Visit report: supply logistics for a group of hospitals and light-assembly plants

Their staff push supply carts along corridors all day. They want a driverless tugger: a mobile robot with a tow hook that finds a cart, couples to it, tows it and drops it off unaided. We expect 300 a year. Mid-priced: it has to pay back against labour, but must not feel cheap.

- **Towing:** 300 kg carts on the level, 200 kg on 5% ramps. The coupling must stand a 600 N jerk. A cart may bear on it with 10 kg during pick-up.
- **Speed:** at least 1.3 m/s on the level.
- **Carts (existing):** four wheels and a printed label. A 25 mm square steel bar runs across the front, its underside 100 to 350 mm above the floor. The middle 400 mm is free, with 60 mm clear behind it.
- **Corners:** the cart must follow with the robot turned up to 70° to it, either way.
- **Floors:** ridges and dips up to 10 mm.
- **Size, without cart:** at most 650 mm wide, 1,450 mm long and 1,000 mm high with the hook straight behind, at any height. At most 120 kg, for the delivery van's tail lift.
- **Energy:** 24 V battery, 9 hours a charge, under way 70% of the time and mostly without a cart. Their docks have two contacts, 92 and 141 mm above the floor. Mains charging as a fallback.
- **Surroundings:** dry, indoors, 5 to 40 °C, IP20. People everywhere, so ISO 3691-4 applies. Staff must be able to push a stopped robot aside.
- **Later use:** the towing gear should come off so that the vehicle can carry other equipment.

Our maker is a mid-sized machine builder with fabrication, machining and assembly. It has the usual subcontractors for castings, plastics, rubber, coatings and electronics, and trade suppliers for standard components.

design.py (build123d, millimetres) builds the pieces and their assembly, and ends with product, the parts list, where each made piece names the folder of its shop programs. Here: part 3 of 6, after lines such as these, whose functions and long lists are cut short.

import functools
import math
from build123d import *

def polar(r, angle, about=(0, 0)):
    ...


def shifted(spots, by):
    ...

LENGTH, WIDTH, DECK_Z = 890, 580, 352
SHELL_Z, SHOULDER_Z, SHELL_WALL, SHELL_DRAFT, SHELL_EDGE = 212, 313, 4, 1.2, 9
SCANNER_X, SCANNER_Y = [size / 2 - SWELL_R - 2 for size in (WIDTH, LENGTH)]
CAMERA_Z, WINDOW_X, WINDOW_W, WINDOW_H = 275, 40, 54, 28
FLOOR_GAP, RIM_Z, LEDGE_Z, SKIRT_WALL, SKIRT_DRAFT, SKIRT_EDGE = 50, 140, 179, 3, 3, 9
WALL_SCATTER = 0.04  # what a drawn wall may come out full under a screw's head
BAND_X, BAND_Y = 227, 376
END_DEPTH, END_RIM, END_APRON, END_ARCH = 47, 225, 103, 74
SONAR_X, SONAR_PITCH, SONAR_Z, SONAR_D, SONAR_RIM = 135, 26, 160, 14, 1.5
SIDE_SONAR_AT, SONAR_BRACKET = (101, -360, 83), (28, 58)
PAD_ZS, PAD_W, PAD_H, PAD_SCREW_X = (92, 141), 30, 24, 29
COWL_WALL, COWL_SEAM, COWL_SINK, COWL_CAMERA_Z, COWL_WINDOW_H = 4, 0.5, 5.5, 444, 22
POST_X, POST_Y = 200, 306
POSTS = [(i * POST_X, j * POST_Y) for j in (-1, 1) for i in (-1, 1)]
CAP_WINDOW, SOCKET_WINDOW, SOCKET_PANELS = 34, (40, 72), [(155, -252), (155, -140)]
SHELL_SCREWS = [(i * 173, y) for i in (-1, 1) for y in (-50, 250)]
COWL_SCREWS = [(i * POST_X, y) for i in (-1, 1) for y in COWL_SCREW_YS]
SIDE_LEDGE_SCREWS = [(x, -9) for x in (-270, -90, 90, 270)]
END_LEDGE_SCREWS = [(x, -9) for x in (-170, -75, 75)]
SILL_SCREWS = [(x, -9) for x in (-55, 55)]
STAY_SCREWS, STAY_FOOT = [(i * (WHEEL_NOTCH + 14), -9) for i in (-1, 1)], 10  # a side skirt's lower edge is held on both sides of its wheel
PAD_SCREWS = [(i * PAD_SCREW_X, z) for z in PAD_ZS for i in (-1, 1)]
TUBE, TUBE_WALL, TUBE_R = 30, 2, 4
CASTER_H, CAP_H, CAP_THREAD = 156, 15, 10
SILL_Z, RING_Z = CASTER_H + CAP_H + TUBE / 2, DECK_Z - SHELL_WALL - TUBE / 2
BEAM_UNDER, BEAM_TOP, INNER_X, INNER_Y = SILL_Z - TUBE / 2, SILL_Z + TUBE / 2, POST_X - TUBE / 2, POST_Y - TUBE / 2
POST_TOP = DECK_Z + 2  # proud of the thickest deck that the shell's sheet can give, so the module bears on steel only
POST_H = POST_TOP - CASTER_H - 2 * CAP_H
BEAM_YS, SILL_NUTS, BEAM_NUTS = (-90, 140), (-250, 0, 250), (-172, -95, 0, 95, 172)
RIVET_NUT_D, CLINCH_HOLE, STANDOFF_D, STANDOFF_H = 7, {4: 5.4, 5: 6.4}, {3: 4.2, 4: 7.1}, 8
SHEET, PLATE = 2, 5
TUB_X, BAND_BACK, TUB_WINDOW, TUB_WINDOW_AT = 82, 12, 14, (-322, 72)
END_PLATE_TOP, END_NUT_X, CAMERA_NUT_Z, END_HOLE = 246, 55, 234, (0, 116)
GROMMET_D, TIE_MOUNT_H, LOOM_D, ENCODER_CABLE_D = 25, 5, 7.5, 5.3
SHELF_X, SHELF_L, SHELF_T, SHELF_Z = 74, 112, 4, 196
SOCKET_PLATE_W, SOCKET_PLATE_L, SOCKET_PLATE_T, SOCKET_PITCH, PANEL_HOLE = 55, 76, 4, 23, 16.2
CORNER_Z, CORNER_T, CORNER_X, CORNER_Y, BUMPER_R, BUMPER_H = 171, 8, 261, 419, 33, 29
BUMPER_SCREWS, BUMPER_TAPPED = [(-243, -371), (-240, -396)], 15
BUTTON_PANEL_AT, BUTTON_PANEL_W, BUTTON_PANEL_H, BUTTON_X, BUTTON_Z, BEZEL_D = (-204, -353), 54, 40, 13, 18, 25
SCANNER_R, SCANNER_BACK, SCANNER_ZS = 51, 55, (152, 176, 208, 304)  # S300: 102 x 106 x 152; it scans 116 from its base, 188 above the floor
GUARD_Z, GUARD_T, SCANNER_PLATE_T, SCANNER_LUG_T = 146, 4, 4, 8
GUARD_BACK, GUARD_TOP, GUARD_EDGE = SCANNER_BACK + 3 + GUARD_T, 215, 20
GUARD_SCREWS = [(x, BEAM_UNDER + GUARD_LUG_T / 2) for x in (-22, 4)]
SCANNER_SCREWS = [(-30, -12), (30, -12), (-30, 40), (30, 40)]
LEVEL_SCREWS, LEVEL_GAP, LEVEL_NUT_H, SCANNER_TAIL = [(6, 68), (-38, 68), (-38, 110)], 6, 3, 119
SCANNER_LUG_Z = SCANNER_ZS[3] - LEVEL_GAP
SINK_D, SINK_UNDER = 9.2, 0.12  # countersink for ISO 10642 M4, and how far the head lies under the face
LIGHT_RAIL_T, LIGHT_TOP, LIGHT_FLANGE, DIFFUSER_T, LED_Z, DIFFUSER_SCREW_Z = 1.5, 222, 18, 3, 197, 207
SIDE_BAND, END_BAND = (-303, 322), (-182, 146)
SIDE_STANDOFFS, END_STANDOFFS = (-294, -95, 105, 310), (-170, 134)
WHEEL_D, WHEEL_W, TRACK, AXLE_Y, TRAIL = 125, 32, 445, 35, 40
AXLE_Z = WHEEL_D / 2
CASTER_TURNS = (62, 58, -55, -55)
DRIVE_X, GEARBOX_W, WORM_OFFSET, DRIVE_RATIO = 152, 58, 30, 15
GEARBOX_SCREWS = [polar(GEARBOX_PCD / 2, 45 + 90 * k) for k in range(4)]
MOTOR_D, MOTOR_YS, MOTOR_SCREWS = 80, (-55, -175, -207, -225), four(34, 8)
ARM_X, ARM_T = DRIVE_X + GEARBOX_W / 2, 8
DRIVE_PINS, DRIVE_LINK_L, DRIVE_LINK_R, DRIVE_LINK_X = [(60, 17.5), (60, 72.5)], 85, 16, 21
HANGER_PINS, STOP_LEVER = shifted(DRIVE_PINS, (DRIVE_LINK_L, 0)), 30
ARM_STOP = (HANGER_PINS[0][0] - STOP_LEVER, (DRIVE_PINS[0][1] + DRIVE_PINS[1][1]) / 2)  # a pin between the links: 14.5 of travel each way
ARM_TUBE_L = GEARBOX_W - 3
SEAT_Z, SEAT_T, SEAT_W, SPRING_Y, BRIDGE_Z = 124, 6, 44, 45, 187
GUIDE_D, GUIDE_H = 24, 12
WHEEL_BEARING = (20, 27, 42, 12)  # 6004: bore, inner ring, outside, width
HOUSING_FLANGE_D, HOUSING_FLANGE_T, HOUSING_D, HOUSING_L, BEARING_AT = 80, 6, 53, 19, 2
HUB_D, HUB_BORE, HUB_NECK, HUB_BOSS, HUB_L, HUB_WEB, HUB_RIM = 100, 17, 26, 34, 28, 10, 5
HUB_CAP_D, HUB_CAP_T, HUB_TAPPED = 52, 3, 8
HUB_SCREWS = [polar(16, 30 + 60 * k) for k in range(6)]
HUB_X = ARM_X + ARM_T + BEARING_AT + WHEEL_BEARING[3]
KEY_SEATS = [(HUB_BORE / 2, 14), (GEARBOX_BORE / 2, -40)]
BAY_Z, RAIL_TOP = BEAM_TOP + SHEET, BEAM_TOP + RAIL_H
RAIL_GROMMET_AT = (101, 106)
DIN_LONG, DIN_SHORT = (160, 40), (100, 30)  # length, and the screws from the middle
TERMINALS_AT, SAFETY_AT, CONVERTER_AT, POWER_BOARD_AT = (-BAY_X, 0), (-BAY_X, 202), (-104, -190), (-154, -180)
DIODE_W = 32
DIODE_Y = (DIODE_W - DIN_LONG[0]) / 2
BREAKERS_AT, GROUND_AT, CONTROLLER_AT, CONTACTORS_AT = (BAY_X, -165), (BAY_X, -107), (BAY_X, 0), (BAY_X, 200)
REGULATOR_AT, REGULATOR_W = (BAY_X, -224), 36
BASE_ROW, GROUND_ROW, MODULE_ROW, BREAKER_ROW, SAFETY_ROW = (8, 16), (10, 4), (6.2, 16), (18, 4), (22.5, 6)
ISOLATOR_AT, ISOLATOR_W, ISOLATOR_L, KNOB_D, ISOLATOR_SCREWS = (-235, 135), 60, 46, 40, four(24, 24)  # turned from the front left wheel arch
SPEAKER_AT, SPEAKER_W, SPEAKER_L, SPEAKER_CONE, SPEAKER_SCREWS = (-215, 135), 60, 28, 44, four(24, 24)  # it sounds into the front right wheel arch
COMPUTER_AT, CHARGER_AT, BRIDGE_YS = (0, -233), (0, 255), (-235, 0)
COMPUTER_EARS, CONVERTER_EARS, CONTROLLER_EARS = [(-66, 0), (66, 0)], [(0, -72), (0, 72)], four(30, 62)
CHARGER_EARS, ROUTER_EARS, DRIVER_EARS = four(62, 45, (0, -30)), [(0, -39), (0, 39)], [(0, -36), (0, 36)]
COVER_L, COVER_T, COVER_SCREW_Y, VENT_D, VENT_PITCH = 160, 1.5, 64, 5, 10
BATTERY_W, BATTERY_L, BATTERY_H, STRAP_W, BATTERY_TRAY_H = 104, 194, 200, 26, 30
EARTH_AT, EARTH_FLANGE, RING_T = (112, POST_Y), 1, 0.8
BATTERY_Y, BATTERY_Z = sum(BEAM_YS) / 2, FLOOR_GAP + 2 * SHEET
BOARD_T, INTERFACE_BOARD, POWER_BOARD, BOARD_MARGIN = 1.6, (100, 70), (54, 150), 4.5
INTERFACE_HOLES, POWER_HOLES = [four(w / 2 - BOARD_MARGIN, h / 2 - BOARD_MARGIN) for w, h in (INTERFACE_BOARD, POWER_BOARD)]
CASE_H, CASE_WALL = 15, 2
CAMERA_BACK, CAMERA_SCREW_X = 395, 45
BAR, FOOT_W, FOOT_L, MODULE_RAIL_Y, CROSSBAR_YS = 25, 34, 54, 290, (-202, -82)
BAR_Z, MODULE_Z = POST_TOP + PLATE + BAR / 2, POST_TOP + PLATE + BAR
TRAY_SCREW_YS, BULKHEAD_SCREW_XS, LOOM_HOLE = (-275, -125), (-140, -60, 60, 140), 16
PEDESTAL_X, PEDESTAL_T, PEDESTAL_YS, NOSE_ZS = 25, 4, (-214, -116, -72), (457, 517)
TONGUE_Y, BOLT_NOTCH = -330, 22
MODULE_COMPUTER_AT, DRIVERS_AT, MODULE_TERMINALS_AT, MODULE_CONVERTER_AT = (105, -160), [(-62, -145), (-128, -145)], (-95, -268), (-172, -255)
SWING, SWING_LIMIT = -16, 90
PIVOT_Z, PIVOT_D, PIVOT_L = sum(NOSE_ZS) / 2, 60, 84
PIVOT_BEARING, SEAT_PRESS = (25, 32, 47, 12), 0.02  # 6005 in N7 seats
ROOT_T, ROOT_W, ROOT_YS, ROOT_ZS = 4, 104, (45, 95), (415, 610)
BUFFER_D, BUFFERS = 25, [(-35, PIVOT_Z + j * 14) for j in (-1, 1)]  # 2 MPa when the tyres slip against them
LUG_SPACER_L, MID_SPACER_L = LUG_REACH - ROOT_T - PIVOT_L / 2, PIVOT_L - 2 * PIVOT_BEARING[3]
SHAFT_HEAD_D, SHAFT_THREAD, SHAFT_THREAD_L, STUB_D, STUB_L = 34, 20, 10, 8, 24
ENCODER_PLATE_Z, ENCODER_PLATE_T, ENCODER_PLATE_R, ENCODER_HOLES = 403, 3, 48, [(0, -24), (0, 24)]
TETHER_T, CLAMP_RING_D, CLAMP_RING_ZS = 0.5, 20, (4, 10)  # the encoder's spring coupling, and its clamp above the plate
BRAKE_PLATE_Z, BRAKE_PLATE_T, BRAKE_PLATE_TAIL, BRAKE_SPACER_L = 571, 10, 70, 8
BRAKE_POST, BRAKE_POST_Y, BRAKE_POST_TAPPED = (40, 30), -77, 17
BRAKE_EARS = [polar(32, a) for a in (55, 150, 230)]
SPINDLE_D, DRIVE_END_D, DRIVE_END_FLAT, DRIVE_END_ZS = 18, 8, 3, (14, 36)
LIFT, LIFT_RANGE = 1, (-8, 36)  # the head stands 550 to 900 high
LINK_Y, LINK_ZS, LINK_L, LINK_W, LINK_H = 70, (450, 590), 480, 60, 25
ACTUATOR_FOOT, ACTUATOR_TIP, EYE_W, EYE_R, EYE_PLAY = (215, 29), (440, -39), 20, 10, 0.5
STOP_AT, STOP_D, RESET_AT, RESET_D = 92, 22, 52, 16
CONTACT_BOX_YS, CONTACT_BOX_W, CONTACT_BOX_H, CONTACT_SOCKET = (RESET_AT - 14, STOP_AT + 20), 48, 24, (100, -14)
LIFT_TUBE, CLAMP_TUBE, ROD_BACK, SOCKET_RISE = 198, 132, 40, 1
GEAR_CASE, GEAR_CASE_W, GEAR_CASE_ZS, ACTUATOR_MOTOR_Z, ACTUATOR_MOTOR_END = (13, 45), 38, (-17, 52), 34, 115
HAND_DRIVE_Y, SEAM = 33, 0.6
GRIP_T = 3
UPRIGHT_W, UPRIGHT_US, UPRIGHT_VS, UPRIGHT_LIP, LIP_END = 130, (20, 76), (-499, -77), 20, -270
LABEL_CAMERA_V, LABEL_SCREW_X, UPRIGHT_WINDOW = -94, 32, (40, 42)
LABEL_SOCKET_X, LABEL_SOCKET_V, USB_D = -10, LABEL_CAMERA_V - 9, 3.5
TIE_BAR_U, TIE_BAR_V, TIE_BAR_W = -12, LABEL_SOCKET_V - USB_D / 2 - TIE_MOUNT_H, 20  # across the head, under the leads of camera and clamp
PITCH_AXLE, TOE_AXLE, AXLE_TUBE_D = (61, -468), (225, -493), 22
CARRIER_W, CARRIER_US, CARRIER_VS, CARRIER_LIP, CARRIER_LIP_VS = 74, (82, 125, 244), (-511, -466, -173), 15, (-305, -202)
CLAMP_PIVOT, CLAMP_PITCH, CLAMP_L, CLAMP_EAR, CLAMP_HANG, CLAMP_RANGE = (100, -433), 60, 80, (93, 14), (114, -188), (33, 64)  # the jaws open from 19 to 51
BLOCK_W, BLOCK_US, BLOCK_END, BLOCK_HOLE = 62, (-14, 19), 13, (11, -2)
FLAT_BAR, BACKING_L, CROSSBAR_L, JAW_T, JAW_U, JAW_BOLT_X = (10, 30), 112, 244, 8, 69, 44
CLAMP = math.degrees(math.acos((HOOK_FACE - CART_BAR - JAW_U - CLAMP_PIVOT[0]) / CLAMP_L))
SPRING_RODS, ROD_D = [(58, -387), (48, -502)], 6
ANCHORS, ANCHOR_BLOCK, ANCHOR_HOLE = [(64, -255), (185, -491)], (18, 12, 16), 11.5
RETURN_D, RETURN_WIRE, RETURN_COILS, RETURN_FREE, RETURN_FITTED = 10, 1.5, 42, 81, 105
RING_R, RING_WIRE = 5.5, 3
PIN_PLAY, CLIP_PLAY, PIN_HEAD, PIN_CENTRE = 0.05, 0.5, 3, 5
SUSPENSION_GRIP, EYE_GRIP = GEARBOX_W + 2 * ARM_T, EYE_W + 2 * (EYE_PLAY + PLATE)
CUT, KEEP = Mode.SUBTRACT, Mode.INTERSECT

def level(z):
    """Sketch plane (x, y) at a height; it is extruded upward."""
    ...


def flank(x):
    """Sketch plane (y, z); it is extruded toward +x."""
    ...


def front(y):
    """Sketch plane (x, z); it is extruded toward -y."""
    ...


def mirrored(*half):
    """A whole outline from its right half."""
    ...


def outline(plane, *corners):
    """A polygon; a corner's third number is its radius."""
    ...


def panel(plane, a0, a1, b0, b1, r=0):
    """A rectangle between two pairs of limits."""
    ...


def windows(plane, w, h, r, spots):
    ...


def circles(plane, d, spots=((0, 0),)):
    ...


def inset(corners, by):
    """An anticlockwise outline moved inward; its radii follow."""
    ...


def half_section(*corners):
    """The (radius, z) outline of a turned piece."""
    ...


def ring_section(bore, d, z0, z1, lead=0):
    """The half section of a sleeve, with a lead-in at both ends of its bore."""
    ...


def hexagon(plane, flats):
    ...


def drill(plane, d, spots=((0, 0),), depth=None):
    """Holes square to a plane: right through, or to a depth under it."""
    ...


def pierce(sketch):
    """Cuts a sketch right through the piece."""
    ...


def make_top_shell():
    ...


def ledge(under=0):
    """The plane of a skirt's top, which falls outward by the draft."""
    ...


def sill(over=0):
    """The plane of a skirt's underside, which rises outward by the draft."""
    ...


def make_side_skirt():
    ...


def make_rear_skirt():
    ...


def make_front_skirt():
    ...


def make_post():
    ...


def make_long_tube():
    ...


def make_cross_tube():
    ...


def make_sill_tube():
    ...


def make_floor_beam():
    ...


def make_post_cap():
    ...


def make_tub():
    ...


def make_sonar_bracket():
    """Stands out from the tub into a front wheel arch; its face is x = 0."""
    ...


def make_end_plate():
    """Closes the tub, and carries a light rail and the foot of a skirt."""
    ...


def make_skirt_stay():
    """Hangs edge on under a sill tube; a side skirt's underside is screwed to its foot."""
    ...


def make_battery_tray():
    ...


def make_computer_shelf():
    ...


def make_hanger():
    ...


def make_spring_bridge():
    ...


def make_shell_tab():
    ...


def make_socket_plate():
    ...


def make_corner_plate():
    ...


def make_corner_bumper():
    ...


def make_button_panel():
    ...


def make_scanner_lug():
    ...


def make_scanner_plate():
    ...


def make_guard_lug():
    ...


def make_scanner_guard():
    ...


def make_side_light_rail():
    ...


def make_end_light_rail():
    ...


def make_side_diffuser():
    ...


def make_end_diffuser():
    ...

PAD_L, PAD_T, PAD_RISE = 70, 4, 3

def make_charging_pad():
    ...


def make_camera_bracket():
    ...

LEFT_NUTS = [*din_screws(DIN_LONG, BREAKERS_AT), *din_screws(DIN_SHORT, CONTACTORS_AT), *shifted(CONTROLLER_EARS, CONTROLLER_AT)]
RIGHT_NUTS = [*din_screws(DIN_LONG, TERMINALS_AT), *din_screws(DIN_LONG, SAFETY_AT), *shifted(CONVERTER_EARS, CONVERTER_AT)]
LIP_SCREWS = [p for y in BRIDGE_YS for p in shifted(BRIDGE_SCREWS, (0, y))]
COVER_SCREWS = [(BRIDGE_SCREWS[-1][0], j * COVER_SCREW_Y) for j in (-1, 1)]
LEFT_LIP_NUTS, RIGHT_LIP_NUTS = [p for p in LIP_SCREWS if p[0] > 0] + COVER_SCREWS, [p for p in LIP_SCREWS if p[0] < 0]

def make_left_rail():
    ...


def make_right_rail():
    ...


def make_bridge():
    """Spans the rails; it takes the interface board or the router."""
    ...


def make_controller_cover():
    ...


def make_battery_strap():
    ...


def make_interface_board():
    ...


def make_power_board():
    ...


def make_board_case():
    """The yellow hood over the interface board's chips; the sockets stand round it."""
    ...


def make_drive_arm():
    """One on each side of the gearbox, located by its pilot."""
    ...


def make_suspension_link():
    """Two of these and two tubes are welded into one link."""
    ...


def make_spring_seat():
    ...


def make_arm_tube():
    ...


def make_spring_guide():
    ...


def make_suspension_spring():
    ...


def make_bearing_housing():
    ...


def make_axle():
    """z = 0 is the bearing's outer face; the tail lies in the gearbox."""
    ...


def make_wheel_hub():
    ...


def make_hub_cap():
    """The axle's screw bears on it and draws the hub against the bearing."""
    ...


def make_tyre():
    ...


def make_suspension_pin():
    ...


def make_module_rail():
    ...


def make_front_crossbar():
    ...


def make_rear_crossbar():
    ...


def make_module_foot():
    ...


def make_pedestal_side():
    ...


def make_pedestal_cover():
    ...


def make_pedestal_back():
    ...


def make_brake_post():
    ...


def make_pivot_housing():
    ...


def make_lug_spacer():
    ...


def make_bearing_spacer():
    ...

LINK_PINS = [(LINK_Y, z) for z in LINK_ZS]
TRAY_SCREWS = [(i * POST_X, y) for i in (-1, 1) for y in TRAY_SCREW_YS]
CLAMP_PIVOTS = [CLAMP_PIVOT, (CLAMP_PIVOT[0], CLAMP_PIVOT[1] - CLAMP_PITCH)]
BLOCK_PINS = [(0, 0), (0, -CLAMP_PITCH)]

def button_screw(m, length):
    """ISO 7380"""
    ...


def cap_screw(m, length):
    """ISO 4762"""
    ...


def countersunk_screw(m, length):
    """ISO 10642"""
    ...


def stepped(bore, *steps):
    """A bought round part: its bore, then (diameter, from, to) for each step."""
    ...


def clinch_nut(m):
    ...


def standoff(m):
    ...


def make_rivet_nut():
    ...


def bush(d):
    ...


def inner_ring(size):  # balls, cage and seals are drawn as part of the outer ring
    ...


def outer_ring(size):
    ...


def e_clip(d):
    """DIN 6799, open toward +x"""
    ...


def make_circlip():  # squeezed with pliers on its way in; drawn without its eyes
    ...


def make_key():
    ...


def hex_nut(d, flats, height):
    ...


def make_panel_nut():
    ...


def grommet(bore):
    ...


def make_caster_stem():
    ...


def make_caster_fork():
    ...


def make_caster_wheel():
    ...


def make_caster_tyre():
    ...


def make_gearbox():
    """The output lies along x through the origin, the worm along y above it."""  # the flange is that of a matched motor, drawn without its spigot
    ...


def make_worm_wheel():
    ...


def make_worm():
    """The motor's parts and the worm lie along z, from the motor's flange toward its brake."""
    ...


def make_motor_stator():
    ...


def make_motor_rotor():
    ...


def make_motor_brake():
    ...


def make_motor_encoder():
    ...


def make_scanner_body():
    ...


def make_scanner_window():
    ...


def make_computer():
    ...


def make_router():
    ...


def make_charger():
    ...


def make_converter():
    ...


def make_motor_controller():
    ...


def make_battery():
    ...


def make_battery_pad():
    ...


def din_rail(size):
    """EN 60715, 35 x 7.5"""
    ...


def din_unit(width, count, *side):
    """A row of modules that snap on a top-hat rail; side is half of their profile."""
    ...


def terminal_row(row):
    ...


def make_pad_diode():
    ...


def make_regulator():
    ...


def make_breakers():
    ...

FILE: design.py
def make_contactor():
    return din_unit(45, 1, (36, 58), (16, 58), (16, 76))


def make_safety_controller():
    return din_unit(*SAFETY_ROW, (47, 62), (22, 62), (20, 76))


def make_isolator():
    """It lies behind a wall at z = 0."""
    with BuildPart() as part:
        extrude(windows(level(0), ISOLATOR_W, ISOLATOR_W, 5, [(0, 0)]), amount=-ISOLATOR_L)
        drill(level(0), 4, ISOLATOR_SCREWS, 9)
    return part.part


def make_isolator_knob():
    with BuildPart() as part:
        extrude(circles(level(0), KNOB_D), amount=6)
        extrude(windows(level(6), KNOB_D - 2, 10, 4, [(0, 0)]), amount=14)
    return part.part


def make_loudspeaker():
    """It lies behind a wall at z = 0."""
    with BuildPart() as part:
        extrude(windows(level(0), SPEAKER_W, SPEAKER_W, 5, [(0, 0)]), amount=-SPEAKER_L)
        revolve(half_section((0, 0), (0, -6), (7, -9), (SPEAKER_CONE / 2, -2), (SPEAKER_CONE / 2, 0)), mode=CUT)
        drill(level(0), 4, SPEAKER_SCREWS, 9)
    return part.part


def make_depth_camera():
    """Its back is y = 0."""
    with BuildPart() as part:
        extrude(windows(front(0), 146, 32, 10, [(0, 0)]), amount=21)
        drill(front(-21), 11, [(i * WINDOW_X + j * 12, 0) for i in (-1, 1) for j in (-1, 1)], 1.5)
        extrude(circles(front(0), 4, [(-CAMERA_SCREW_X, 0), (CAMERA_SCREW_X, 0)]), amount=8, mode=CUT)
    return part.part


def make_label_camera():
    with BuildPart() as part:
        extrude(windows(front(0), 86, 30, 4, [(0, 0)]), amount=-48)
        extrude(circles(front(48), 12, [(-6, 0), (18, 0)]) + circles(front(48), 4, [(32, 0)]), amount=2, mode=CUT)
        extrude(windows(front(48), 78, 1, 0, [(0, z) for z in (9, 11, 13)]) + circles(front(48), 1.5, [(-34, -3), (39, -3)]), amount=1, mode=CUT)
        drill(front(0), 4, [(-LABEL_SCREW_X, 0), (LABEL_SCREW_X, 0)], 9)
    return part.part


def make_blanking_plug():
    return stepped(0, (16, -18, 0), (20, 0, 2), (14, 2, 3))


def make_push_button():
    return stepped(0, (16, -18, 0), (BEZEL_D, 0, 2), (BEZEL_D - 4, 2, 3))


def make_selector_switch():
    with BuildPart() as part:
        add(make_push_button())
        extrude(windows(level(3).rotated((0, 0, -45)), 4, BEZEL_D - 5, 1.5, [(0, 0)]), amount=7)
    return part.part


def make_panel_socket():
    with BuildPart() as part:
        add(stepped(0, (16, -18, 0), (20, 0, 3), (14, 3, 8)))
        drill(level(8), 9, depth=1)
    return part.part


def make_stop_button():
    with BuildPart() as part:
        revolve(half_section((0, -LINK_H - 8), (STOP_D / 2, -LINK_H - 8), (STOP_D / 2, 14), (13, 14), (14, 26), (18, 28), (18, 36, 4), (0, 37)))
    return part.part


def make_stop_collar():
    with BuildPart() as part:
        revolve(half_section((STOP_D / 2, 0), (24, 0), (24, 1.5), (16, 2), (14, 14), (STOP_D / 2, 14)))
    return part.part


def make_reset_button():
    return stepped(0, (RESET_D, -LINK_H - 8, 0), (24, 0, 6), (16, 6, 9))

def make_contact_box():
    with BuildPart() as part:
        extrude(panel(level(0), -CONTACT_BOX_W / 2, CONTACT_BOX_W / 2, *CONTACT_BOX_YS, 5), amount=-CONTACT_BOX_H)
        extrude(windows(flank(CONTACT_BOX_W / 2), 13, 10, 1, [CONTACT_SOCKET]), amount=SOCKET_RISE)
        drill(level(0), STOP_D, [(0, STOP_AT)], 10)
        drill(level(0), RESET_D, [(0, RESET_AT)], 10)
    return part.part


def make_swing_encoder():
    """It rides on the shaft; two slotted spring arms keep it from turning."""
    with BuildPart() as part:
        revolve(half_section((0, -25), (19, -25, 2), (19, -3), (6.05, -3), (6.05, -18), (0, -18)))
        for _, y in ENCODER_HOLES:
            s = math.copysign(1, y)
            extrude(outline(flank(0), (s * 14, -3), (s * 17, 0), (y + s * 6, 0), (y + s * 6, -TETHER_T), (s * 17.2, -TETHER_T), (s * 14.7, -3)), amount=5, both=True)
        pierce(windows(level(0), 3.2, 5.6, 1.6, ENCODER_HOLES))
    return part.part


def make_encoder_hub():
    with BuildPart() as part:
        add(stepped(STUB_D, (12, -18, CLAMP_RING_ZS[0]), (CLAMP_RING_D, *CLAMP_RING_ZS)))
        drill(flank(CLAMP_RING_D / 2), 4, [(6.5, sum(CLAMP_RING_ZS) / 2)], 6)  # the clamp screw's head lies in here
    return part.part


def make_brake_gearhead():
    with BuildPart() as part:
        revolve(half_section((10.05, 0), (25, 0), (25, 18, 4), (14, 20), (14, 25), (10.05, 25)))
        extrude(circles(level(0), 13, BRAKE_EARS) + circles(level(0), 13, [(0.8 * x, 0.8 * y) for x, y in BRAKE_EARS]), amount=6)
        extrude(circles(front(12), 14, [(18, 15)]), amount=40)
        extrude(windows(front(-27), 42, 36, 12, [(18, 15)]), amount=5)
        drill(level(0), 5.5, BRAKE_EARS)
    return part.part


def make_brake_motor():
    with BuildPart() as part:
        extrude(windows(front(-32), 40, 34, 15, [(18, 15)]), amount=60)
        extrude(circles(front(-92), 14, [(18, 15)]), amount=4)
    return part.part


def make_brake_gear():
    with BuildPart() as part:
        revolve(ring_section(DRIVE_END_D, 20, 0, 24))
        extrude(panel(level(0), DRIVE_END_FLAT, 6, -4, 4), amount=24)
    return part.part


def actuator(tube, hand_drive):
    """The rear eye is the origin; the tube points along y, and the motor lies above it, with its socket in the gear case's back.
    A 5 mm key in the hand drive winds the rod in or out without power."""
    with BuildPart() as part:
        (back, face), (low, high), motor = GEAR_CASE, GEAR_CASE_ZS, [(0, ACTUATOR_MOTOR_Z)]
        case = mirrored((GEAR_CASE_W / 2, low, 7), (GEAR_CASE_W / 2, high, 18))
        extrude(outline(flank(0), (-EYE_R, -EYE_R, EYE_R), (back, -EYE_R), (back, EYE_R), (-EYE_R, EYE_R, EYE_R)), amount=EYE_W / 2, both=True)
        extrude(outline(front(face), *case), amount=face - back)
        extrude(outline(front(back + 10), *case) - outline(front(back + 10), *inset(case, SEAM)), amount=SEAM, mode=CUT)
        extrude(windows(front(tube), 32, 32, 7, [(0, 0)]), amount=tube - face)
        extrude(windows(front(tube), 35, 35, 8, [(0, 0)]), amount=15)
        extrude(circles(front(ACTUATOR_MOTOR_END), 33, motor), amount=ACTUATOR_MOTOR_END - face)
        extrude(circles(front(face + 6), 35, motor) + circles(front(ACTUATOR_MOTOR_END), 34, motor), amount=6)
        extrude(circles(front(ACTUATOR_MOTOR_END), 4, shifted([(-12, 0), (12, 0)], motor[0])), amount=-1)
        extrude(windows(front(back), 13, 10, 1, motor), amount=SOCKET_RISE, both=True)
        extrude(circles(front(tube), EYE_W + 0.1), amount=tube - face - 1, mode=CUT)
        drill(flank(0), 8)
        extrude(circles(hand_drive, 11), amount=1)
        extrude(hexagon(hand_drive.offset(1), 5), amount=-6, mode=CUT)
    return part.part


def make_lift_actuator():
    return actuator(LIFT_TUBE, Plane((GEAR_CASE_W / 2, HAND_DRIVE_Y, 0), z_dir=(1, 0, 0)))  # the hand drive is on its left


def make_clamp_actuator():
    return actuator(CLAMP_TUBE, Plane((0, HAND_DRIVE_Y, GEAR_CASE_ZS[0]), z_dir=(0, 0, -1)))


def actuator_rod(tube):
    with BuildPart() as part:
        extrude(circles(front(EYE_R), EYE_W), amount=tube - ROD_BACK + EYE_R)
        chamfer(part.edges().group_by(Axis.Y)[-1], 3)
        drill(flank(0), 8)
    return part.part


# ---------------------------------------------------------------- places

HERE, FLIP, HANDS = Location(), Rot(180, 0, 0), (1, -1)
DIAGONALS = [HERE, Rot(0, 0, 180)]
ENDS = [d * Pos(0, -BAND_Y) for d in DIAGONALS]
SIDES = [d * Rot(0, 0, 90) * Pos(0, -BAND_X) for d in DIAGONALS]
SCANNERS = [d * Pos(SCANNER_X, -SCANNER_Y) * Rot(0, 0, 45) for d in DIAGONALS]
BUTTON_PANELS = [d * Pos(*BUTTON_PANEL_AT, CORNER_Z + CORNER_T) * Rot(0, 0, -45) for d in DIAGONALS]
CASTERS = [Pos(*at) * Rot(0, 0, turn) for at, turn in zip(POSTS, CASTER_TURNS)]
MOTORS = [Pos(s * DRIVE_X, AXLE_Y + MOTOR_YS[0], AXLE_Z + WORM_OFFSET) * Rot(90, 0, 0) for s in HANDS]


def sideways(hand, x, y=0, z=0):
    """A place whose z points outward, to the left or the right."""
    return Pos(hand * x, y, z) * Rot(0, hand * 90, 0)


def facing(way, y, spots):
    """Places at (x, z) whose z points to the front (-1) or the rear (1)."""
    return [Pos(x, y, z) * Rot(-way * 90, 0, 0) for x, z in spots]


def upon(z, spots):
    return [Pos(x, y, z) for x, y in spots]


def beneath(z, spots):
    return [Pos(x, y, z) * FLIP for x, y in spots]


def each(frames, places):
    return [f * p for f in (frames if isinstance(frames, list) else [frames]) for p in (places if isinstance(places, list) else [places])]


def pitched(frame, at, angle=0):
    return frame * Pos(0, *at) * Rot(angle, 0, 0)


def aimed(frame, start, end):
    """A place at start whose y points to end."""
    return pitched(frame, start, math.degrees(math.atan2(end[1] - start[1], end[0] - start[0])))


def on_link(k, spot, lift=LIFT):
    return polar(spot[1], lift + 90, polar(spot[0], lift, LINK_PINS[k]))


def lift_length(lift):
    return math.dist(on_link(0, ACTUATOR_FOOT, lift), on_link(1, ACTUATOR_TIP, lift))


def clamp_ear(angle):
    return polar(CLAMP_EAR[0], angle + CLAMP_EAR[1], CLAMP_PIVOT)


def clamp_length(angle):
    return math.dist(CLAMP_HANG, clamp_ear(angle))


def pin_heads(axes, grip):
    return each(axes, sideways(1, grip / 2))


def pin_clips(axes, grip):
    return each(axes, sideways(-1, grip / 2 + CLIP_PLAY))


def both_ends(axes, length):
    return each(axes, [sideways(s, length / 2) for s in HANDS])


def abreast(x):
    return [Pos(s * x, 0, 0) for s in HANDS]


ARM = Rot(0, 0, SWING)
LOWER, UPPER = [pitched(ARM, at, LIFT) for at in LINK_PINS]
LINK_AXES = each([LOWER, UPPER], [HERE, Pos(0, LINK_L)])
CONTACT_BOX = pitched(UPPER, (0, -LINK_H / 2))
LIFTER = aimed(ARM, on_link(0, ACTUATOR_FOOT), on_link(1, ACTUATOR_TIP))
LIFTER_ROD = LIFTER * Pos(0, lift_length(LIFT))
HEAD = pitched(ARM, on_link(1, (LINK_L, 0)))
PITCH, TOE = pitched(HEAD, PITCH_AXLE), pitched(HEAD, TOE_AXLE)
CLAMP_LINKS = [pitched(HEAD, at, CLAMP) for at in CLAMP_PIVOTS]
BLOCK = pitched(HEAD, polar(CLAMP_L, CLAMP, CLAMP_PIVOT))
BLOCK_AXES = [pitched(BLOCK, at) for at in BLOCK_PINS]
CLAMPER = aimed(HEAD, CLAMP_HANG, clamp_ear(CLAMP)) * Rot(0, 180, 0)
CLAMPER_ROD = CLAMPER * Pos(0, clamp_length(CLAMP))
EYES = [LIFTER, LIFTER_ROD, CLAMPER_ROD]
CROSSBAR = pitched(BLOCK, (BLOCK_US[1] + 1.5 * FLAT_BAR[0], -CLAMP_PITCH / 2))
SPRING_LINES = [aimed(HEAD * Pos(s * x, 0), rod, anchor) * Rot(-90, 0, 0) * Rot(0, 0, 90 - 90 * s * wall) for rod, anchor, x, wall in
                zip(SPRING_RODS, ANCHORS, (UPRIGHT_W / 2 - GRIP_T - ANCHOR_HOLE, CARRIER_W / 2 + ANCHOR_HOLE), (1, -1)) for s in HANDS]
SPRING_FROM = -(ROD_D + RETURN_WIRE) / 2
EYE_AT = SPRING_FROM + RETURN_FITTED - (RETURN_WIRE + RING_WIRE) / 2 + RING_R
ANCHOR_AT = EYE_AT + 26
DRIVES = [Pos(s * DRIVE_X, AXLE_Y, AXLE_Z) for s in HANDS]
DRIVE_AXES, HANGER_AXES, ARM_STOPS = [[[f * Pos(0, *p) * d for p in spots] for f, d in zip(DRIVES, DIAGONALS)] for spots in (DRIVE_PINS, HANGER_PINS, [ARM_STOP])]
ARM_AXES = [axis for k in (0, 1) for axis in DRIVE_AXES[k] + HANGER_AXES[k]]
SUSPENSION_AXES = [axis for k in (0, 1) for axis in DRIVE_AXES[k] + HANGER_AXES[k] + ARM_STOPS[k]]
HOUSINGS, HUBS = [[sideways(s, x, AXLE_Y, AXLE_Z) for s in HANDS] for x in (ARM_X + ARM_T, HUB_X)]
SPRING_SPOTS = [(s * DRIVE_X, SPRING_Y) for s in HANDS]
GUIDES = upon(SEAT_Z + SEAT_T, SPRING_SPOTS) + beneath(BRIDGE_Z, SPRING_SPOTS)
BUTTONS = each(BUTTON_PANELS, facing(-1, 0, [(-BUTTON_X, BUTTON_Z), (BUTTON_X, BUTTON_Z)]))
SOCKETS = [Pos(x, y + k * SOCKET_PITCH, DECK_Z - SHELL_WALL) for x, y in SOCKET_PANELS for k in (-1, 0, 1)]
CAMERAS = [Pos(0, -CAMERA_BACK, CAMERA_Z), Pos(0, TONGUE_Y - SHEET, COWL_CAMERA_Z)]
SILL_FIXINGS, END_FIXINGS = [(x, SILL_Z) for x in SILL_NUTS], [(s * END_NUT_X, SILL_Z) for s in HANDS]
BRACKET_FIXINGS = [(s * END_NUT_X, CAMERA_NUT_Z) for s in HANDS]
RAIL_SCREWS, STRAP_SCREWS = [(x, y) for x in BEAM_NUTS for y in BEAM_YS if x], [(0, y) for y in BEAM_YS]
BULKHEAD_SCREWS = [(x, CROSSBAR_YS[1]) for x in BULKHEAD_SCREW_XS]
TRAY_Z, BRIDGE_TOP = MODULE_Z + SHEET, RAIL_TOP + SHEET
INTERFACE_Z, POWER_Z = RAIL_TOP + STANDOFF_H, BEAM_TOP + STANDOFF_H
BRAKE = Pos(0, 0, BRAKE_PLATE_Z)
SPEAKER = sideways(-1, TUB_X - SHEET, *SPEAKER_AT)
MOTOR_ENCODERS = [motor * Rot(0, 0, s * 45) for motor, s in zip(MOTORS, HANDS)]
ISOLATOR = sideways(1, TUB_X - SHEET, *ISOLATOR_AT)
SONAR_BRACKETS = [Pos(s * SIDE_SONAR_AT[0], *SIDE_SONAR_AT[1:]) * Rot(0, 90 - 90 * s, 0) for s in HANDS]
SONARS = each(ENDS[0], [Pos(s * SONAR_X, -END_DEPTH, SONAR_Z) for s in HANDS]) + each(SONAR_BRACKETS, Pos(SKIRT_WALL - SHEET, 0) * Rot(0, 0, 90) * Rot(0, 90, 0))
ACROSS = Rot(0, 0, 90)
RING_TIES, DATA_TIES, SAFETY_TIES = (-80, 30, 135), (200, 0, -200), (-80, 100)
RELEASE_TIES = (75, -20, -115), (230, 100, -30)  # across the rear, then along the right sill

# Cable tie mounts: what each is stuck to, and where
TIE_MOUNTS = {
    **{f"gearbox {k}": (f"Drive arm-{2 * k + 2}", sideways(-s, GEARBOX_W / 2 + ARM_T - DRIVE_X, AXLE_Y - 20, 112)) for k, s in enumerate(HANDS)},
    **{f"window {k}": (("Left rail-1", "Right rail-1")[k], sideways(s, TUB_X, RAIL_GROMMET_AT[1], 250) * ACROSS) for k, s in enumerate(HANDS)},
    **{f"sill {k} {n}": (f"Sill tube-{2 - k}", d * Pos(-POST_X, y, BEAM_TOP)) for k, d in enumerate(DIAGONALS) for n, y in enumerate((-225, -165))},
    **{f"tub {n}": ("Tub-1", Pos(x, y, FLOOR_GAP + SHEET)) for n, (x, y) in enumerate(((0, -265), (-20, -175)))},
    **{f"left {y}": ("Left rail-1", Pos(66, y, RAIL_TOP) * ACROSS) for y in (-136, -114, -92, 92, 116, 146, 168, 236)},
    "scanner": ("Left rail-1", Pos(66, -172, RAIL_TOP)),
    **{f"right {y}": ("Right rail-1", Pos(-66, y, RAIL_TOP) * ACROSS) for y in (-168, -126, -104, -62, 82, 104, 125, 146, 168, 191, 213, 236, 258)},
    **{f"link {y}": ("Lower link-1", LOWER * Pos(0, y, TUBE_WALL - LINK_H / 2)) for y in (165, 378)},
    **{f"ring {y}": ("Long tube-1", sideways(-1, -INNER_X, y, RING_Z)) for y in RING_TIES},
    **{f"data {y}": ("Long tube-2", sideways(1, -INNER_X, y, RING_Z)) for y in DATA_TIES + SAFETY_TIES},
    "mains": ("Cross tube-2", facing(1, POST_Y + TUBE / 2, [(72, SILL_Z)])[0] * ACROSS),
    **{f"beam {k}": (f"Floor beam-{k + 1}", facing(-s, BEAM_YS[k] - s * TUBE / 2, [(-34, SILL_Z)])[0]) for k, s in enumerate(HANDS)},
    **{f"release {x}": ("Cross tube-2", Pos(x, POST_Y, BEAM_TOP) * ACROSS) for x in RELEASE_TIES[0]},
    **{f"release {y}": ("Sill tube-2", Pos(-POST_X, y, BEAM_TOP)) for y in RELEASE_TIES[1]},
    "skirt pads": ("Front skirt-1", ENDS[0] * facing(1, SKIRT_WALL - END_DEPTH, [(20, sum(PAD_ZS) / 2)])[0] * ACROSS),
    "skirt top": ("Front skirt-1", ENDS[0] * facing(1, SKIRT_WALL - END_DEPTH, [(50, SONAR_Z - 4)])[0] * ACROSS),
    "skirt sonars": ("Front skirt-1", ENDS[0] * facing(1, SKIRT_WALL - END_DEPTH, [(-62, 135)])[0]),
    "stop": ("Contact box-1", CONTACT_BOX * Pos(0, RESET_AT, -CONTACT_BOX_H) * FLIP),
    **{f"head {name}": ("Tie bar-1", HEAD * Pos(s * LABEL_SOCKET_X, TIE_BAR_U, TIE_BAR_V)) for name, s in zip(("camera", "clamp"), HANDS)},
    "clamp": ("Clamp actuator-1", CLAMPER * sideways(-1, GEAR_CASE_W / 2, 34, 24)),
    "web": ("Upright-1", HEAD * Pos(30, UPRIGHT_US[0] + GRIP_T, -165) * Rot(-90, 0, 0))}


def on_ledges(under, flip=HERE):
    return [f * ledge(under).location * Pos(*p) * flip for frames, spots in ((SIDES, SIDE_LEDGE_SCREWS), (ENDS, END_LEDGE_SCREWS)) for f in frames for p in spots]


def on_bands(y):
    return [p for frames, xs in ((SIDES, SIDE_STANDOFFS), (ENDS, END_STANDOFFS)) for p in each(frames, facing(-1, y, [(x, DIFFUSER_SCREW_Z) for x in xs]))]


def led_strip(band):
    with BuildPart() as part:
        extrude(panel(front(BAND_BACK - LIGHT_RAIL_T), band[0] + 8, band[1] - 8, LED_Z - 5, LED_Z + 5), amount=2.5)
    return part.part


def make_sonar():
    """Two capsules on their driver; the capsules' faces are y = 0, inside raised rims."""
    with BuildPart() as part:
        capsules = [(s * SONAR_PITCH / 2, 0) for s in HANDS]
        extrude(windows(front(SKIRT_WALL), 46, 16, 3, [(0, 0)]), amount=-12)
        extrude(circles(front(-SONAR_RIM), SONAR_D - 0.4, capsules), amount=-SKIRT_WALL - SONAR_RIM)
        drill(front(-SONAR_RIM), 9, capsules, SONAR_RIM)
    return part.part


COUNT = {}


def copies(name, piece, places):
    places = places if isinstance(places, list) else [places]
    COUNT[name] = len(places)
    return [place * piece for place in places]


if __name__ == "__main__":
    assembly = Compound(children=[
        *copies("Post", make_post(), [Pos(x, y, POST_TOP - CAP_H - POST_H / 2) * Rot(0, 90, 0) for x, y in POSTS]),  # Post
        *copies("Post cap", make_post_cap(), upon(CASTER_H, POSTS) + upon(POST_TOP - CAP_H, POSTS)),  # Post cap
        *copies("Sill tube", make_sill_tube(), [d * Pos(POST_X, 0, SILL_Z) * Rot(0, 0, 90) * Rot(90, 0, 0) for d in DIAGONALS]),  # Sill tube
        *copies("Long tube", make_long_tube(), [d * Pos(POST_X, 0, RING_Z) * Rot(0, 0, 90) for d in DIAGONALS]),  # Long tube
        *copies("Cross tube", make_cross_tube(), [Pos(0, y, z) for z in (SILL_Z, RING_Z) for y in (-POST_Y, POST_Y)]),  # Cross tube
        *copies("Floor beam", make_floor_beam(), upon(SILL_Z, STRAP_SCREWS)),  # Floor beam
        *copies("Tub", make_tub(), Pos(0, 0, FLOOR_GAP)),  # Tub
        *copies("End plate", make_end_plate(), ENDS),  # End plate
        *copies("Sonar bracket", make_sonar_bracket(), SONAR_BRACKETS),  # Sonar bracket
        *copies("Battery tray", make_battery_tray(), Pos(0, BATTERY_Y, FLOOR_GAP + SHEET)),  # Battery tray
        *copies("Computer shelf", make_computer_shelf(), Pos(*COMPUTER_AT, SHELF_Z)),  # Computer shelf
        *copies("Hanger", make_hanger(), each(DRIVES, abreast((GEARBOX_W + ARM_T) / 2))),  # Hanger
        *copies("Spring bridge", make_spring_bridge(), [Pos(s * DRIVE_X, SPRING_Y, BRIDGE_Z + PLATE / 2) * Rot(0, 90 - 90 * s, 0) for s in HANDS]),  # Spring bridge
        *copies("Shell tab", make_shell_tab(), [Pos(x, y, DECK_Z - SHELL_WALL) * DIAGONALS[x < 0] for x, y in SHELL_SCREWS]),  # Shell tab
        *copies("Socket plate", make_socket_plate(), upon(DECK_Z - SHELL_WALL, SOCKET_PANELS)),  # Socket plate
        *copies("Corner plate", make_corner_plate(), each(DIAGONALS, Pos(0, 0, CORNER_Z))),  # Corner plate
        *copies("Button panel", make_button_panel(), BUTTON_PANELS),  # Button panel
        *copies("Scanner lug", make_scanner_lug(), each(SCANNERS, Pos(0, 0, SCANNER_LUG_Z))),  # Scanner lug
        *copies("Guard lug", make_guard_lug(), SCANNERS),  # Guard lug
        *copies("Skirt stay", make_skirt_stay(), each(SIDES, [Pos(x, 0) for x, _ in STAY_SCREWS])),  # Skirt stay
        *copies("Stay nut", clinch_nut(4), each(each(SIDES, sill(SKIRT_WALL + SHEET).location), upon(0, STAY_SCREWS))),  # Stay nut
        *copies("Frame rivet nut", make_rivet_nut(), upon(BEAM_TOP, RAIL_SCREWS + STRAP_SCREWS)),  # Frame rivet nut
        *copies("Sill rivet nut", make_rivet_nut(), each(SIDES, facing(-1, BAND_BACK, SILL_FIXINGS))),  # Sill rivet nut
        *copies("Tub nut", clinch_nut(4), beneath(FLOOR_GAP, shifted(CHARGER_EARS, CHARGER_AT))),  # Tub nut
        *copies("End plate nut", clinch_nut(5), each(ENDS[0], facing(1, BAND_BACK + SHEET, BRACKET_FIXINGS)) + each(ENDS, facing(1, BAND_BACK + SHEET, END_FIXINGS))),  # End plate nut
        *copies("Sill nut", clinch_nut(4), each(each(ENDS, sill(SKIRT_WALL + SHEET).location), upon(0, SILL_SCREWS))),  # Sill nut
        *copies("Grommet", grommet(GROMMET_D - 6), each(ENDS, facing(1, BAND_BACK, [END_HOLE])) + each(Pos(0, RAIL_GROMMET_AT[1], BEAM_TOP), abreast(RAIL_GROMMET_AT[0]))),  # Grommet
        *copies("Caster stem", make_caster_stem(), upon(0, POSTS)),  # Caster stem
        *copies("Caster fork", make_caster_fork(), CASTERS),  # Caster fork
        *copies("Caster wheel", make_caster_wheel(), each(CASTERS, sideways(1, 0, TRAIL, AXLE_Z))),  # Caster wheel
        *copies("Caster tyre", make_caster_tyre(), each(CASTERS, sideways(1, 0, TRAIL, AXLE_Z))),  # Caster tyre
        *copies("Drive arm", make_drive_arm(), [f * Pos(s * side * (GEARBOX_W + ARM_T) / 2, 0) for f, s in zip(DRIVES, HANDS) for side in HANDS]),  # Drive arm
        *copies("Suspension link", make_suspension_link(), each(each(DRIVES, [Pos(0, *p) for p in DRIVE_PINS]), abreast(DRIVE_LINK_X))),  # Suspension link
        *copies("Arm tube", make_arm_tube(), each(ARM_AXES, sideways(1, 0))),  # Arm tube
        *copies("Spring seat", make_spring_seat(), [Pos(*at, SEAT_Z) * d for at, d in zip(SPRING_SPOTS, DIAGONALS)]),  # Spring seat
        *copies("Arm bush", bush(12), both_ends(ARM_AXES, ARM_TUBE_L)),  # Arm bush
        *copies("Suspension pin", make_suspension_pin(), pin_heads(SUSPENSION_AXES, SUSPENSION_GRIP)),  # Suspension pin
        *copies("Suspension clip", e_clip(12), pin_clips(SUSPENSION_AXES, SUSPENSION_GRIP)),  # Suspension clip
        *copies("Spring guide", make_spring_guide(), GUIDES),  # Spring guide
        *copies("Guide screw", cap_screw(5, 18), each(GUIDES, Pos(0, 0, GUIDE_H))),  # Guide screw
        *copies("Suspension spring", make_suspension_spring(), GUIDES[:2]),  # Suspension spring
        *copies("Gearbox", make_gearbox(), DRIVES),  # Gearbox
        *copies("Worm wheel", make_worm_wheel(), [sideways(s, DRIVE_X, AXLE_Y, AXLE_Z) for s in HANDS]),  # Worm wheel
        *copies("Worm", make_worm(), MOTORS),  # Worm
        *copies("Motor stator", make_motor_stator(), MOTORS),  # Motor stator
        *copies("Motor rotor", make_motor_rotor(), MOTORS),  # Motor rotor
        *copies("Motor brake", make_motor_brake(), MOTORS),  # Motor brake
        *copies("Motor encoder", make_motor_encoder(), MOTOR_ENCODERS),  # Motor encoder
        *copies("Motor screw", cap_screw(5, 16), each(MOTORS, beneath(-7, MOTOR_SCREWS))),  # Motor screw
        *copies("Bearing housing", make_bearing_housing(), HOUSINGS),  # Bearing housing
        *copies("Gearbox screw", cap_screw(6, 25), each(HOUSINGS, upon(HOUSING_FLANGE_T, GEARBOX_SCREWS))),  # Gearbox screw
        *copies("Inner arm screw", cap_screw(6, 20), each([f * sideways(-s, GEARBOX_W / 2 + ARM_T) for f, s in zip(DRIVES, HANDS)], upon(0, GEARBOX_SCREWS))),  # Inner arm screw
        *copies("Wheel bearing outer", outer_ring(WHEEL_BEARING), each(HOUSINGS, Pos(0, 0, BEARING_AT))),  # Wheel bearing outer
        *copies("Wheel bearing inner", inner_ring(WHEEL_BEARING), each(HOUSINGS, Pos(0, 0, BEARING_AT))),  # Wheel bearing inner
        *copies("Circlip", make_circlip(), HUBS),  # Circlip
        *copies("Axle", make_axle(), HUBS),  # Axle
        *copies("Key", make_key(), each(HUBS, [Pos(r, 0, z) for r, z in KEY_SEATS])),  # Key
        *copies("Wheel hub", make_wheel_hub(), HUBS),  # Wheel hub
        *copies("Tyre", make_tyre(), HUBS),  # Tyre
        *copies("Hub cap", make_hub_cap(), each(HUBS, Pos(0, 0, HUB_L))),  # Hub cap
        *copies("Hub cap screw", button_screw(4, 8), each(HUBS, upon(HUB_L + HUB_CAP_T, HUB_SCREWS))),  # Hub cap screw
        *copies("Wheel screw with thread lock", button_screw(6, 16), each(HUBS, Pos(0, 0, HUB_L + HUB_CAP_T))),  # Wheel screw with thread lock
        *copies("Charger", make_charger(), Pos(*CHARGER_AT, FLOOR_GAP + SHEET)),  # Charger
        *copies("Charger screw", button_screw(4, 8), upon(FLOOR_GAP + 2 * SHEET, shifted(CHARGER_EARS, CHARGER_AT))),  # Charger screw
        *copies("Isolator", make_isolator(), ISOLATOR),  # Isolator
        *copies("Isolator knob", make_isolator_knob(), ISOLATOR),  # Isolator knob
        *copies("Isolator screw", button_screw(4, 8), each(ISOLATOR, upon(SHEET, ISOLATOR_SCREWS))),  # Isolator screw
        *copies("Loudspeaker", make_loudspeaker(), SPEAKER),  # Loudspeaker
        *copies("Speaker screw", button_screw(4, 8), each(SPEAKER, upon(SHEET, SPEAKER_SCREWS))),  # Speaker screw
        *copies("Earth stud", stepped(0, (9, 0, EARTH_FLANGE), (4, EARTH_FLANGE, EARTH_FLANGE + 10)), Pos(*EARTH_AT, BEAM_TOP)),  # Earth stud
        *copies("Earth nut", hex_nut(4, 7, 5), Pos(*EARTH_AT, BEAM_TOP + EARTH_FLANGE + RING_T)),  # Earth nut
        *copies("Battery", make_battery(), Pos(0, BATTERY_Y, BATTERY_Z)),  # Battery
        *copies("Battery strap", make_battery_strap(), Pos(0, BATTERY_Y, BEAM_TOP)),  # Battery strap
        *copies("Battery pad", make_battery_pad(), Pos(0, BATTERY_Y, BATTERY_Z + BATTERY_H)),  # Battery pad
        *copies("Strap screw", button_screw(5, 12), upon(BAY_Z, STRAP_SCREWS)),  # Strap screw
        *copies("Computer", make_computer(), [Pos(*COMPUTER_AT, SHELF_Z), Pos(*MODULE_COMPUTER_AT, TRAY_Z)]),  # Computer
        *copies("Computer screw", button_screw(4, 8), upon(SHELF_Z + SHEET, shifted(COMPUTER_EARS, COMPUTER_AT))),  # Computer screw
        *copies("Left rail", make_left_rail(), Pos(0, 0, BEAM_TOP)),  # Left rail
        *copies("Right rail", make_right_rail(), Pos(0, 0, BEAM_TOP)),  # Right rail
        *copies("Left rail nut", clinch_nut(4), beneath(BEAM_TOP, LEFT_NUTS) + beneath(RAIL_TOP - SHEET, LEFT_LIP_NUTS)),  # Left rail nut
        *copies("Right rail nut", clinch_nut(4), beneath(BEAM_TOP, RIGHT_NUTS) + beneath(RAIL_TOP - SHEET, RIGHT_LIP_NUTS)),  # Right rail nut

        *copies("Rail standoff", standoff(3), upon(BEAM_TOP, shifted(POWER_HOLES, POWER_BOARD_AT))),  # Rail standoff
        *copies("Rail screw", button_screw(5, 12), upon(BAY_Z, RAIL_SCREWS)),  # Rail screw
        *copies("Long DIN rail", din_rail(DIN_LONG), upon(BAY_Z, [TERMINALS_AT, SAFETY_AT, BREAKERS_AT])),  # Long DIN rail
        *copies("Short DIN rail", din_rail(DIN_SHORT), upon(BAY_Z, [CONTACTORS_AT]) + upon(TRAY_Z, [MODULE_TERMINALS_AT])),  # Short DIN rail
        *copies("DIN rail screw", button_screw(4, 8), upon(BAY_Z + 1, LEFT_NUTS[:4] + RIGHT_NUTS[:4])),  # DIN rail screw
        *copies("Terminal row", terminal_row(BASE_ROW), Pos(*TERMINALS_AT, BAY_Z) * Pos(0, DIODE_W / 2)),  # Terminal row
        *copies("Pad diode", make_pad_diode(), Pos(*TERMINALS_AT, BAY_Z) * Pos(0, DIODE_Y)),  # Pad diode
        *copies("Safety controller", make_safety_controller(), Pos(*SAFETY_AT, BAY_Z)),  # Safety controller
        *copies("Breakers", make_breakers(), Pos(*BREAKERS_AT, BAY_Z)),  # Breakers
        *copies("Regulator", make_regulator(), Pos(*REGULATOR_AT, BAY_Z)),  # Regulator
        *copies("Ground block", terminal_row(GROUND_ROW), Pos(*GROUND_AT, BAY_Z)),  # Ground block
        *copies("Contactor", make_contactor(), upon(BAY_Z, shifted([(0, -23), (0, 23)], CONTACTORS_AT))),  # Contactor
        *copies("Motor controller", make_motor_controller(), Pos(*CONTROLLER_AT, BAY_Z)),  # Motor controller
        *copies("Converter", make_converter(), [Pos(*CONVERTER_AT, BAY_Z), Pos(*MODULE_CONVERTER_AT, TRAY_Z)]),  # Converter
        *copies("Bay screw", button_screw(4, 8), upon(BAY_Z + SHEET, LEFT_NUTS[4:] + RIGHT_NUTS[4:])),  # Bay screw
        *copies("Power board", make_power_board(), Pos(*POWER_BOARD_AT, POWER_Z)),  # Power board
        *copies("Power board screw", button_screw(3, 8), upon(POWER_Z + BOARD_T, shifted(POWER_HOLES, POWER_BOARD_AT))),  # Power board screw
        *copies("Bridge", make_bridge(), [Pos(0, y, RAIL_TOP) for y in BRIDGE_YS]),  # Bridge
        *copies("Bridge nut", clinch_nut(4), beneath(RAIL_TOP, shifted(ROUTER_EARS, (0, BRIDGE_YS[0])))),  # Bridge nut
        *copies("Bridge standoff", standoff(3), upon(RAIL_TOP, INTERFACE_HOLES)),  # Bridge standoff
        *copies("Bridge screw", button_screw(4, 8), upon(BRIDGE_TOP, LIP_SCREWS)),  # Bridge screw
        *copies("Router", make_router(), Pos(0, BRIDGE_YS[0], BRIDGE_TOP)),  # Router
        *copies("Router screw", button_screw(4, 8), upon(BRIDGE_TOP + SHEET, shifted(ROUTER_EARS, (0, BRIDGE_YS[0])))),  # Router screw
        *copies("Interface board", make_interface_board(), Pos(0, 0, INTERFACE_Z)),  # Interface board
        *copies("Board case", make_board_case(), Pos(0, 0, INTERFACE_Z + BOARD_T)),  # Board case
        *copies("Case screw", cap_screw(3, 22), upon(INTERFACE_Z + BOARD_T + CASE_H, INTERFACE_HOLES)),  # Case screw
        *copies("Controller cover", make_controller_cover(), Pos(0, 0, RAIL_TOP)),  # Controller cover
        *copies("Cover screw", button_screw(4, 8), upon(RAIL_TOP + COVER_T, COVER_SCREWS)),  # Cover screw
        *copies("Deck socket", make_panel_socket(), SOCKETS[:3]),  # Deck socket
        *copies("Blanking plug", make_blanking_plug(), SOCKETS[3:]),  # Blanking plug
        *copies("Push button", make_push_button(), BUTTONS[0]),  # Push button
        *copies("Mode switch", make_selector_switch(), BUTTONS[1]),  # Mode switch
        *copies("Brake release switch", make_selector_switch(), BUTTONS[2]),  # Brake release switch
        *copies("Charging inlet", make_panel_socket(), BUTTONS[3]),  # Charging inlet
        *copies("Panel nut", make_panel_nut(), each(SOCKETS + BUTTONS, Pos(0, 0, -SOCKET_PLATE_T))),  # Panel nut
        *copies("Scanner body", make_scanner_body(), SCANNERS),  # Scanner body
        *copies("Scanner window", make_scanner_window(), SCANNERS),  # Scanner window
        *copies("Scanner guard", make_scanner_guard(), SCANNERS),  # Scanner guard
        *copies("Guard screw", button_screw(6, 12), each(SCANNERS, facing(-1, GUARD_BACK - GUARD_T, GUARD_SCREWS))),  # Guard screw
        *copies("Scanner plate", make_scanner_plate(), each(SCANNERS, Pos(0, 0, SCANNER_ZS[3]))),  # Scanner plate
        *copies("Scanner screw", countersunk_screw(4, 10), each(SCANNERS, upon(SCANNER_ZS[3] + SCANNER_PLATE_T - SINK_UNDER, SCANNER_SCREWS))),  # Scanner screw
        *copies("Levelling screw", button_screw(6, 25), each(SCANNERS, beneath(SCANNER_LUG_Z - SCANNER_LUG_T, LEVEL_SCREWS))),  # Levelling screw
        *copies("Levelling nut", hex_nut(6, 10, LEVEL_NUT_H), each(SCANNERS, upon(SCANNER_ZS[3] - LEVEL_NUT_H, LEVEL_SCREWS) + upon(SCANNER_ZS[3] + SCANNER_PLATE_T, LEVEL_SCREWS))),  # Levelling nut
        *copies("Camera bracket", make_camera_bracket(), ENDS[0]),  # Camera bracket
        *copies("Bracket screw", button_screw(5, 12), each(ENDS[0], facing(-1, BAND_BACK - SHEET, BRACKET_FIXINGS))),  # Bracket screw
        *copies("Depth camera", make_depth_camera(), CAMERAS),  # Depth camera
        *copies("Camera screw", button_screw(4, 8), each(CAMERAS, facing(1, SHEET, [(s * CAMERA_SCREW_X, 0) for s in HANDS]))),  # Camera screw
        *copies("Side light rail", make_side_light_rail(), SIDES),  # Side light rail
        *copies("End light rail", make_end_light_rail(), ENDS),  # End light rail
        *copies("Ledge nut", clinch_nut(4), on_ledges(SKIRT_WALL + LIGHT_RAIL_T, FLIP)),  # Ledge nut
        *copies("Band standoff", standoff(4), on_bands(BAND_BACK)),  # Band standoff
        *copies("Light rail screw", button_screw(5, 12), each(SIDES, facing(-1, BAND_BACK - LIGHT_RAIL_T, SILL_FIXINGS)) + each(ENDS, facing(-1, BAND_BACK - LIGHT_RAIL_T, END_FIXINGS))),  # Light rail screw
        *copies("Side LED strip", led_strip(SIDE_BAND), SIDES),  # Side LED strip
        *copies("End LED strip", led_strip(END_BAND), ENDS),  # End LED strip
        *copies("Side diffuser", make_side_diffuser(), SIDES),  # Side diffuser
        *copies("End diffuser", make_end_diffuser(), ENDS),  # End diffuser
        *copies("Diffuser screw", button_screw(4, 8), on_bands(BAND_BACK - STANDOFF_H - DIFFUSER_T)),  # Diffuser screw
        *copies("Corner bumper", make_corner_bumper(), each(DIAGONALS, Pos(0, 0, CORNER_Z))),  # Corner bumper
        *copies("Bumper screw", button_screw(4, 16), each(DIAGONALS, upon(CORNER_Z + CORNER_T, BUMPER_SCREWS))),  # Bumper screw
        *copies("Side skirt", make_side_skirt(), SIDES),  # Side skirt
        *copies("Front skirt", make_front_skirt(), ENDS[0]),  # Front skirt
        *copies("Rear skirt", make_rear_skirt(), ENDS[1]),  # Rear skirt
        *copies("Charging pad", make_charging_pad(), each(ENDS[0], facing(-1, SKIRT_WALL - END_DEPTH, [(0, z) for z in PAD_ZS]))),  # Charging pad
        *copies("Pad screw", button_screw(4, 12), each(ENDS[0], facing(-1, -END_DEPTH - WALL_SCATTER, PAD_SCREWS))),  # Pad screw
        *copies("Pad nut", hex_nut(4, 7, 3.2), [ENDS[0] * facing(1, SKIRT_WALL + PAD_T - END_DEPTH + RING_T * (x < 0), [(x, z)])[0] for x, z in PAD_SCREWS]),  # Pad nut
        *copies("Sonar", make_sonar(), SONARS),  # Sonar
        *copies("Ledge screw", button_screw(4, 8), on_ledges(-WALL_SCATTER)),  # Ledge screw
        *copies("Sill screw", button_screw(4, 8), each(each(ENDS, sill(-WALL_SCATTER).location), beneath(0, SILL_SCREWS))),  # Sill screw
        *copies("Stay screw", button_screw(4, 8), each(each(SIDES, sill(-WALL_SCATTER).location), beneath(0, STAY_SCREWS))),  # Stay screw
        *copies("Top shell", make_top_shell(), HERE),  # Top shell
        *copies("Shell washer", stepped(4.3, (12, 0, 1)), upon(DECK_Z, SHELL_SCREWS)),  # Shell washer
        *copies("Shell screw", button_screw(4, 10), upon(DECK_Z + 1, SHELL_SCREWS)),  # Shell screw
        *copies("Module rail", make_module_rail(), [Pos(s * POST_X, 0, BAR_Z) * Rot(0, 0, 90) for s in (-1, 1)]),  # Module rail
        *copies("Front crossbar", make_front_crossbar(), Pos(0, CROSSBAR_YS[0], BAR_Z)),  # Front crossbar
        *copies("Rear crossbar", make_rear_crossbar(), Pos(0, CROSSBAR_YS[1], BAR_Z)),  # Rear crossbar
        *copies("Module foot", make_module_foot(), [Pos(x, y, POST_TOP) * DIAGONALS[y < 0] for x, y in POSTS]),  # Module foot
        *copies("Pedestal side", make_pedestal_side(), abreast(PEDESTAL_X - PEDESTAL_T / 2)),  # Pedestal side
        *copies("Pedestal cover", make_pedestal_cover(), HERE),  # Pedestal cover
        *copies("Pedestal back", make_pedestal_back(), Pos(0, PEDESTAL_YS[2])),  # Pedestal back
        *copies("Brake post", make_brake_post(), Pos(0, BRAKE_POST_Y, BRAKE_PLATE_Z)),  # Brake post
        *copies("Pivot housing", make_pivot_housing(), Pos(0, 0, PIVOT_Z)),  # Pivot housing
        *copies("Module rivet nut", make_rivet_nut(), upon(MODULE_Z, sorted(TRAY_SCREWS + COWL_SCREWS) + BULKHEAD_SCREWS)),  # Module rivet nut
        *copies("Module washer", stepped(10.5, (20, 0, 2)), upon(POST_TOP + PLATE, POSTS)),  # Module washer
        *copies("Module bolt", cap_screw(10, 20), upon(POST_TOP + PLATE + 2, POSTS)),  # Module bolt
        *copies("Swing buffer", stepped(0, (6, -10, 0), (BUFFER_D, 0, ROOT_YS[0] - PEDESTAL_X)), [sideways(s, PEDESTAL_X, *at) for s in HANDS for at in BUFFERS]),  # Swing buffer
        *copies("Pivot bearing outer", outer_ring(PIVOT_BEARING), [Pos(0, 0, PIVOT_Z + z) for z in (-PIVOT_L / 2, MID_SPACER_L / 2)]),  # Pivot bearing outer
        *copies("Pivot bearing inner", inner_ring(PIVOT_BEARING), [Pos(0, 0, PIVOT_Z + z) for z in (-PIVOT_L / 2, MID_SPACER_L / 2)]),  # Pivot bearing inner
        *copies("Bearing spacer", make_bearing_spacer(), Pos(0, 0, PIVOT_Z)),  # Bearing spacer
        *copies("Lug spacer", make_lug_spacer(), Pos(0, 0, PIVOT_Z + (PIVOT_L + LUG_SPACER_L) / 2)),  # Lug spacer
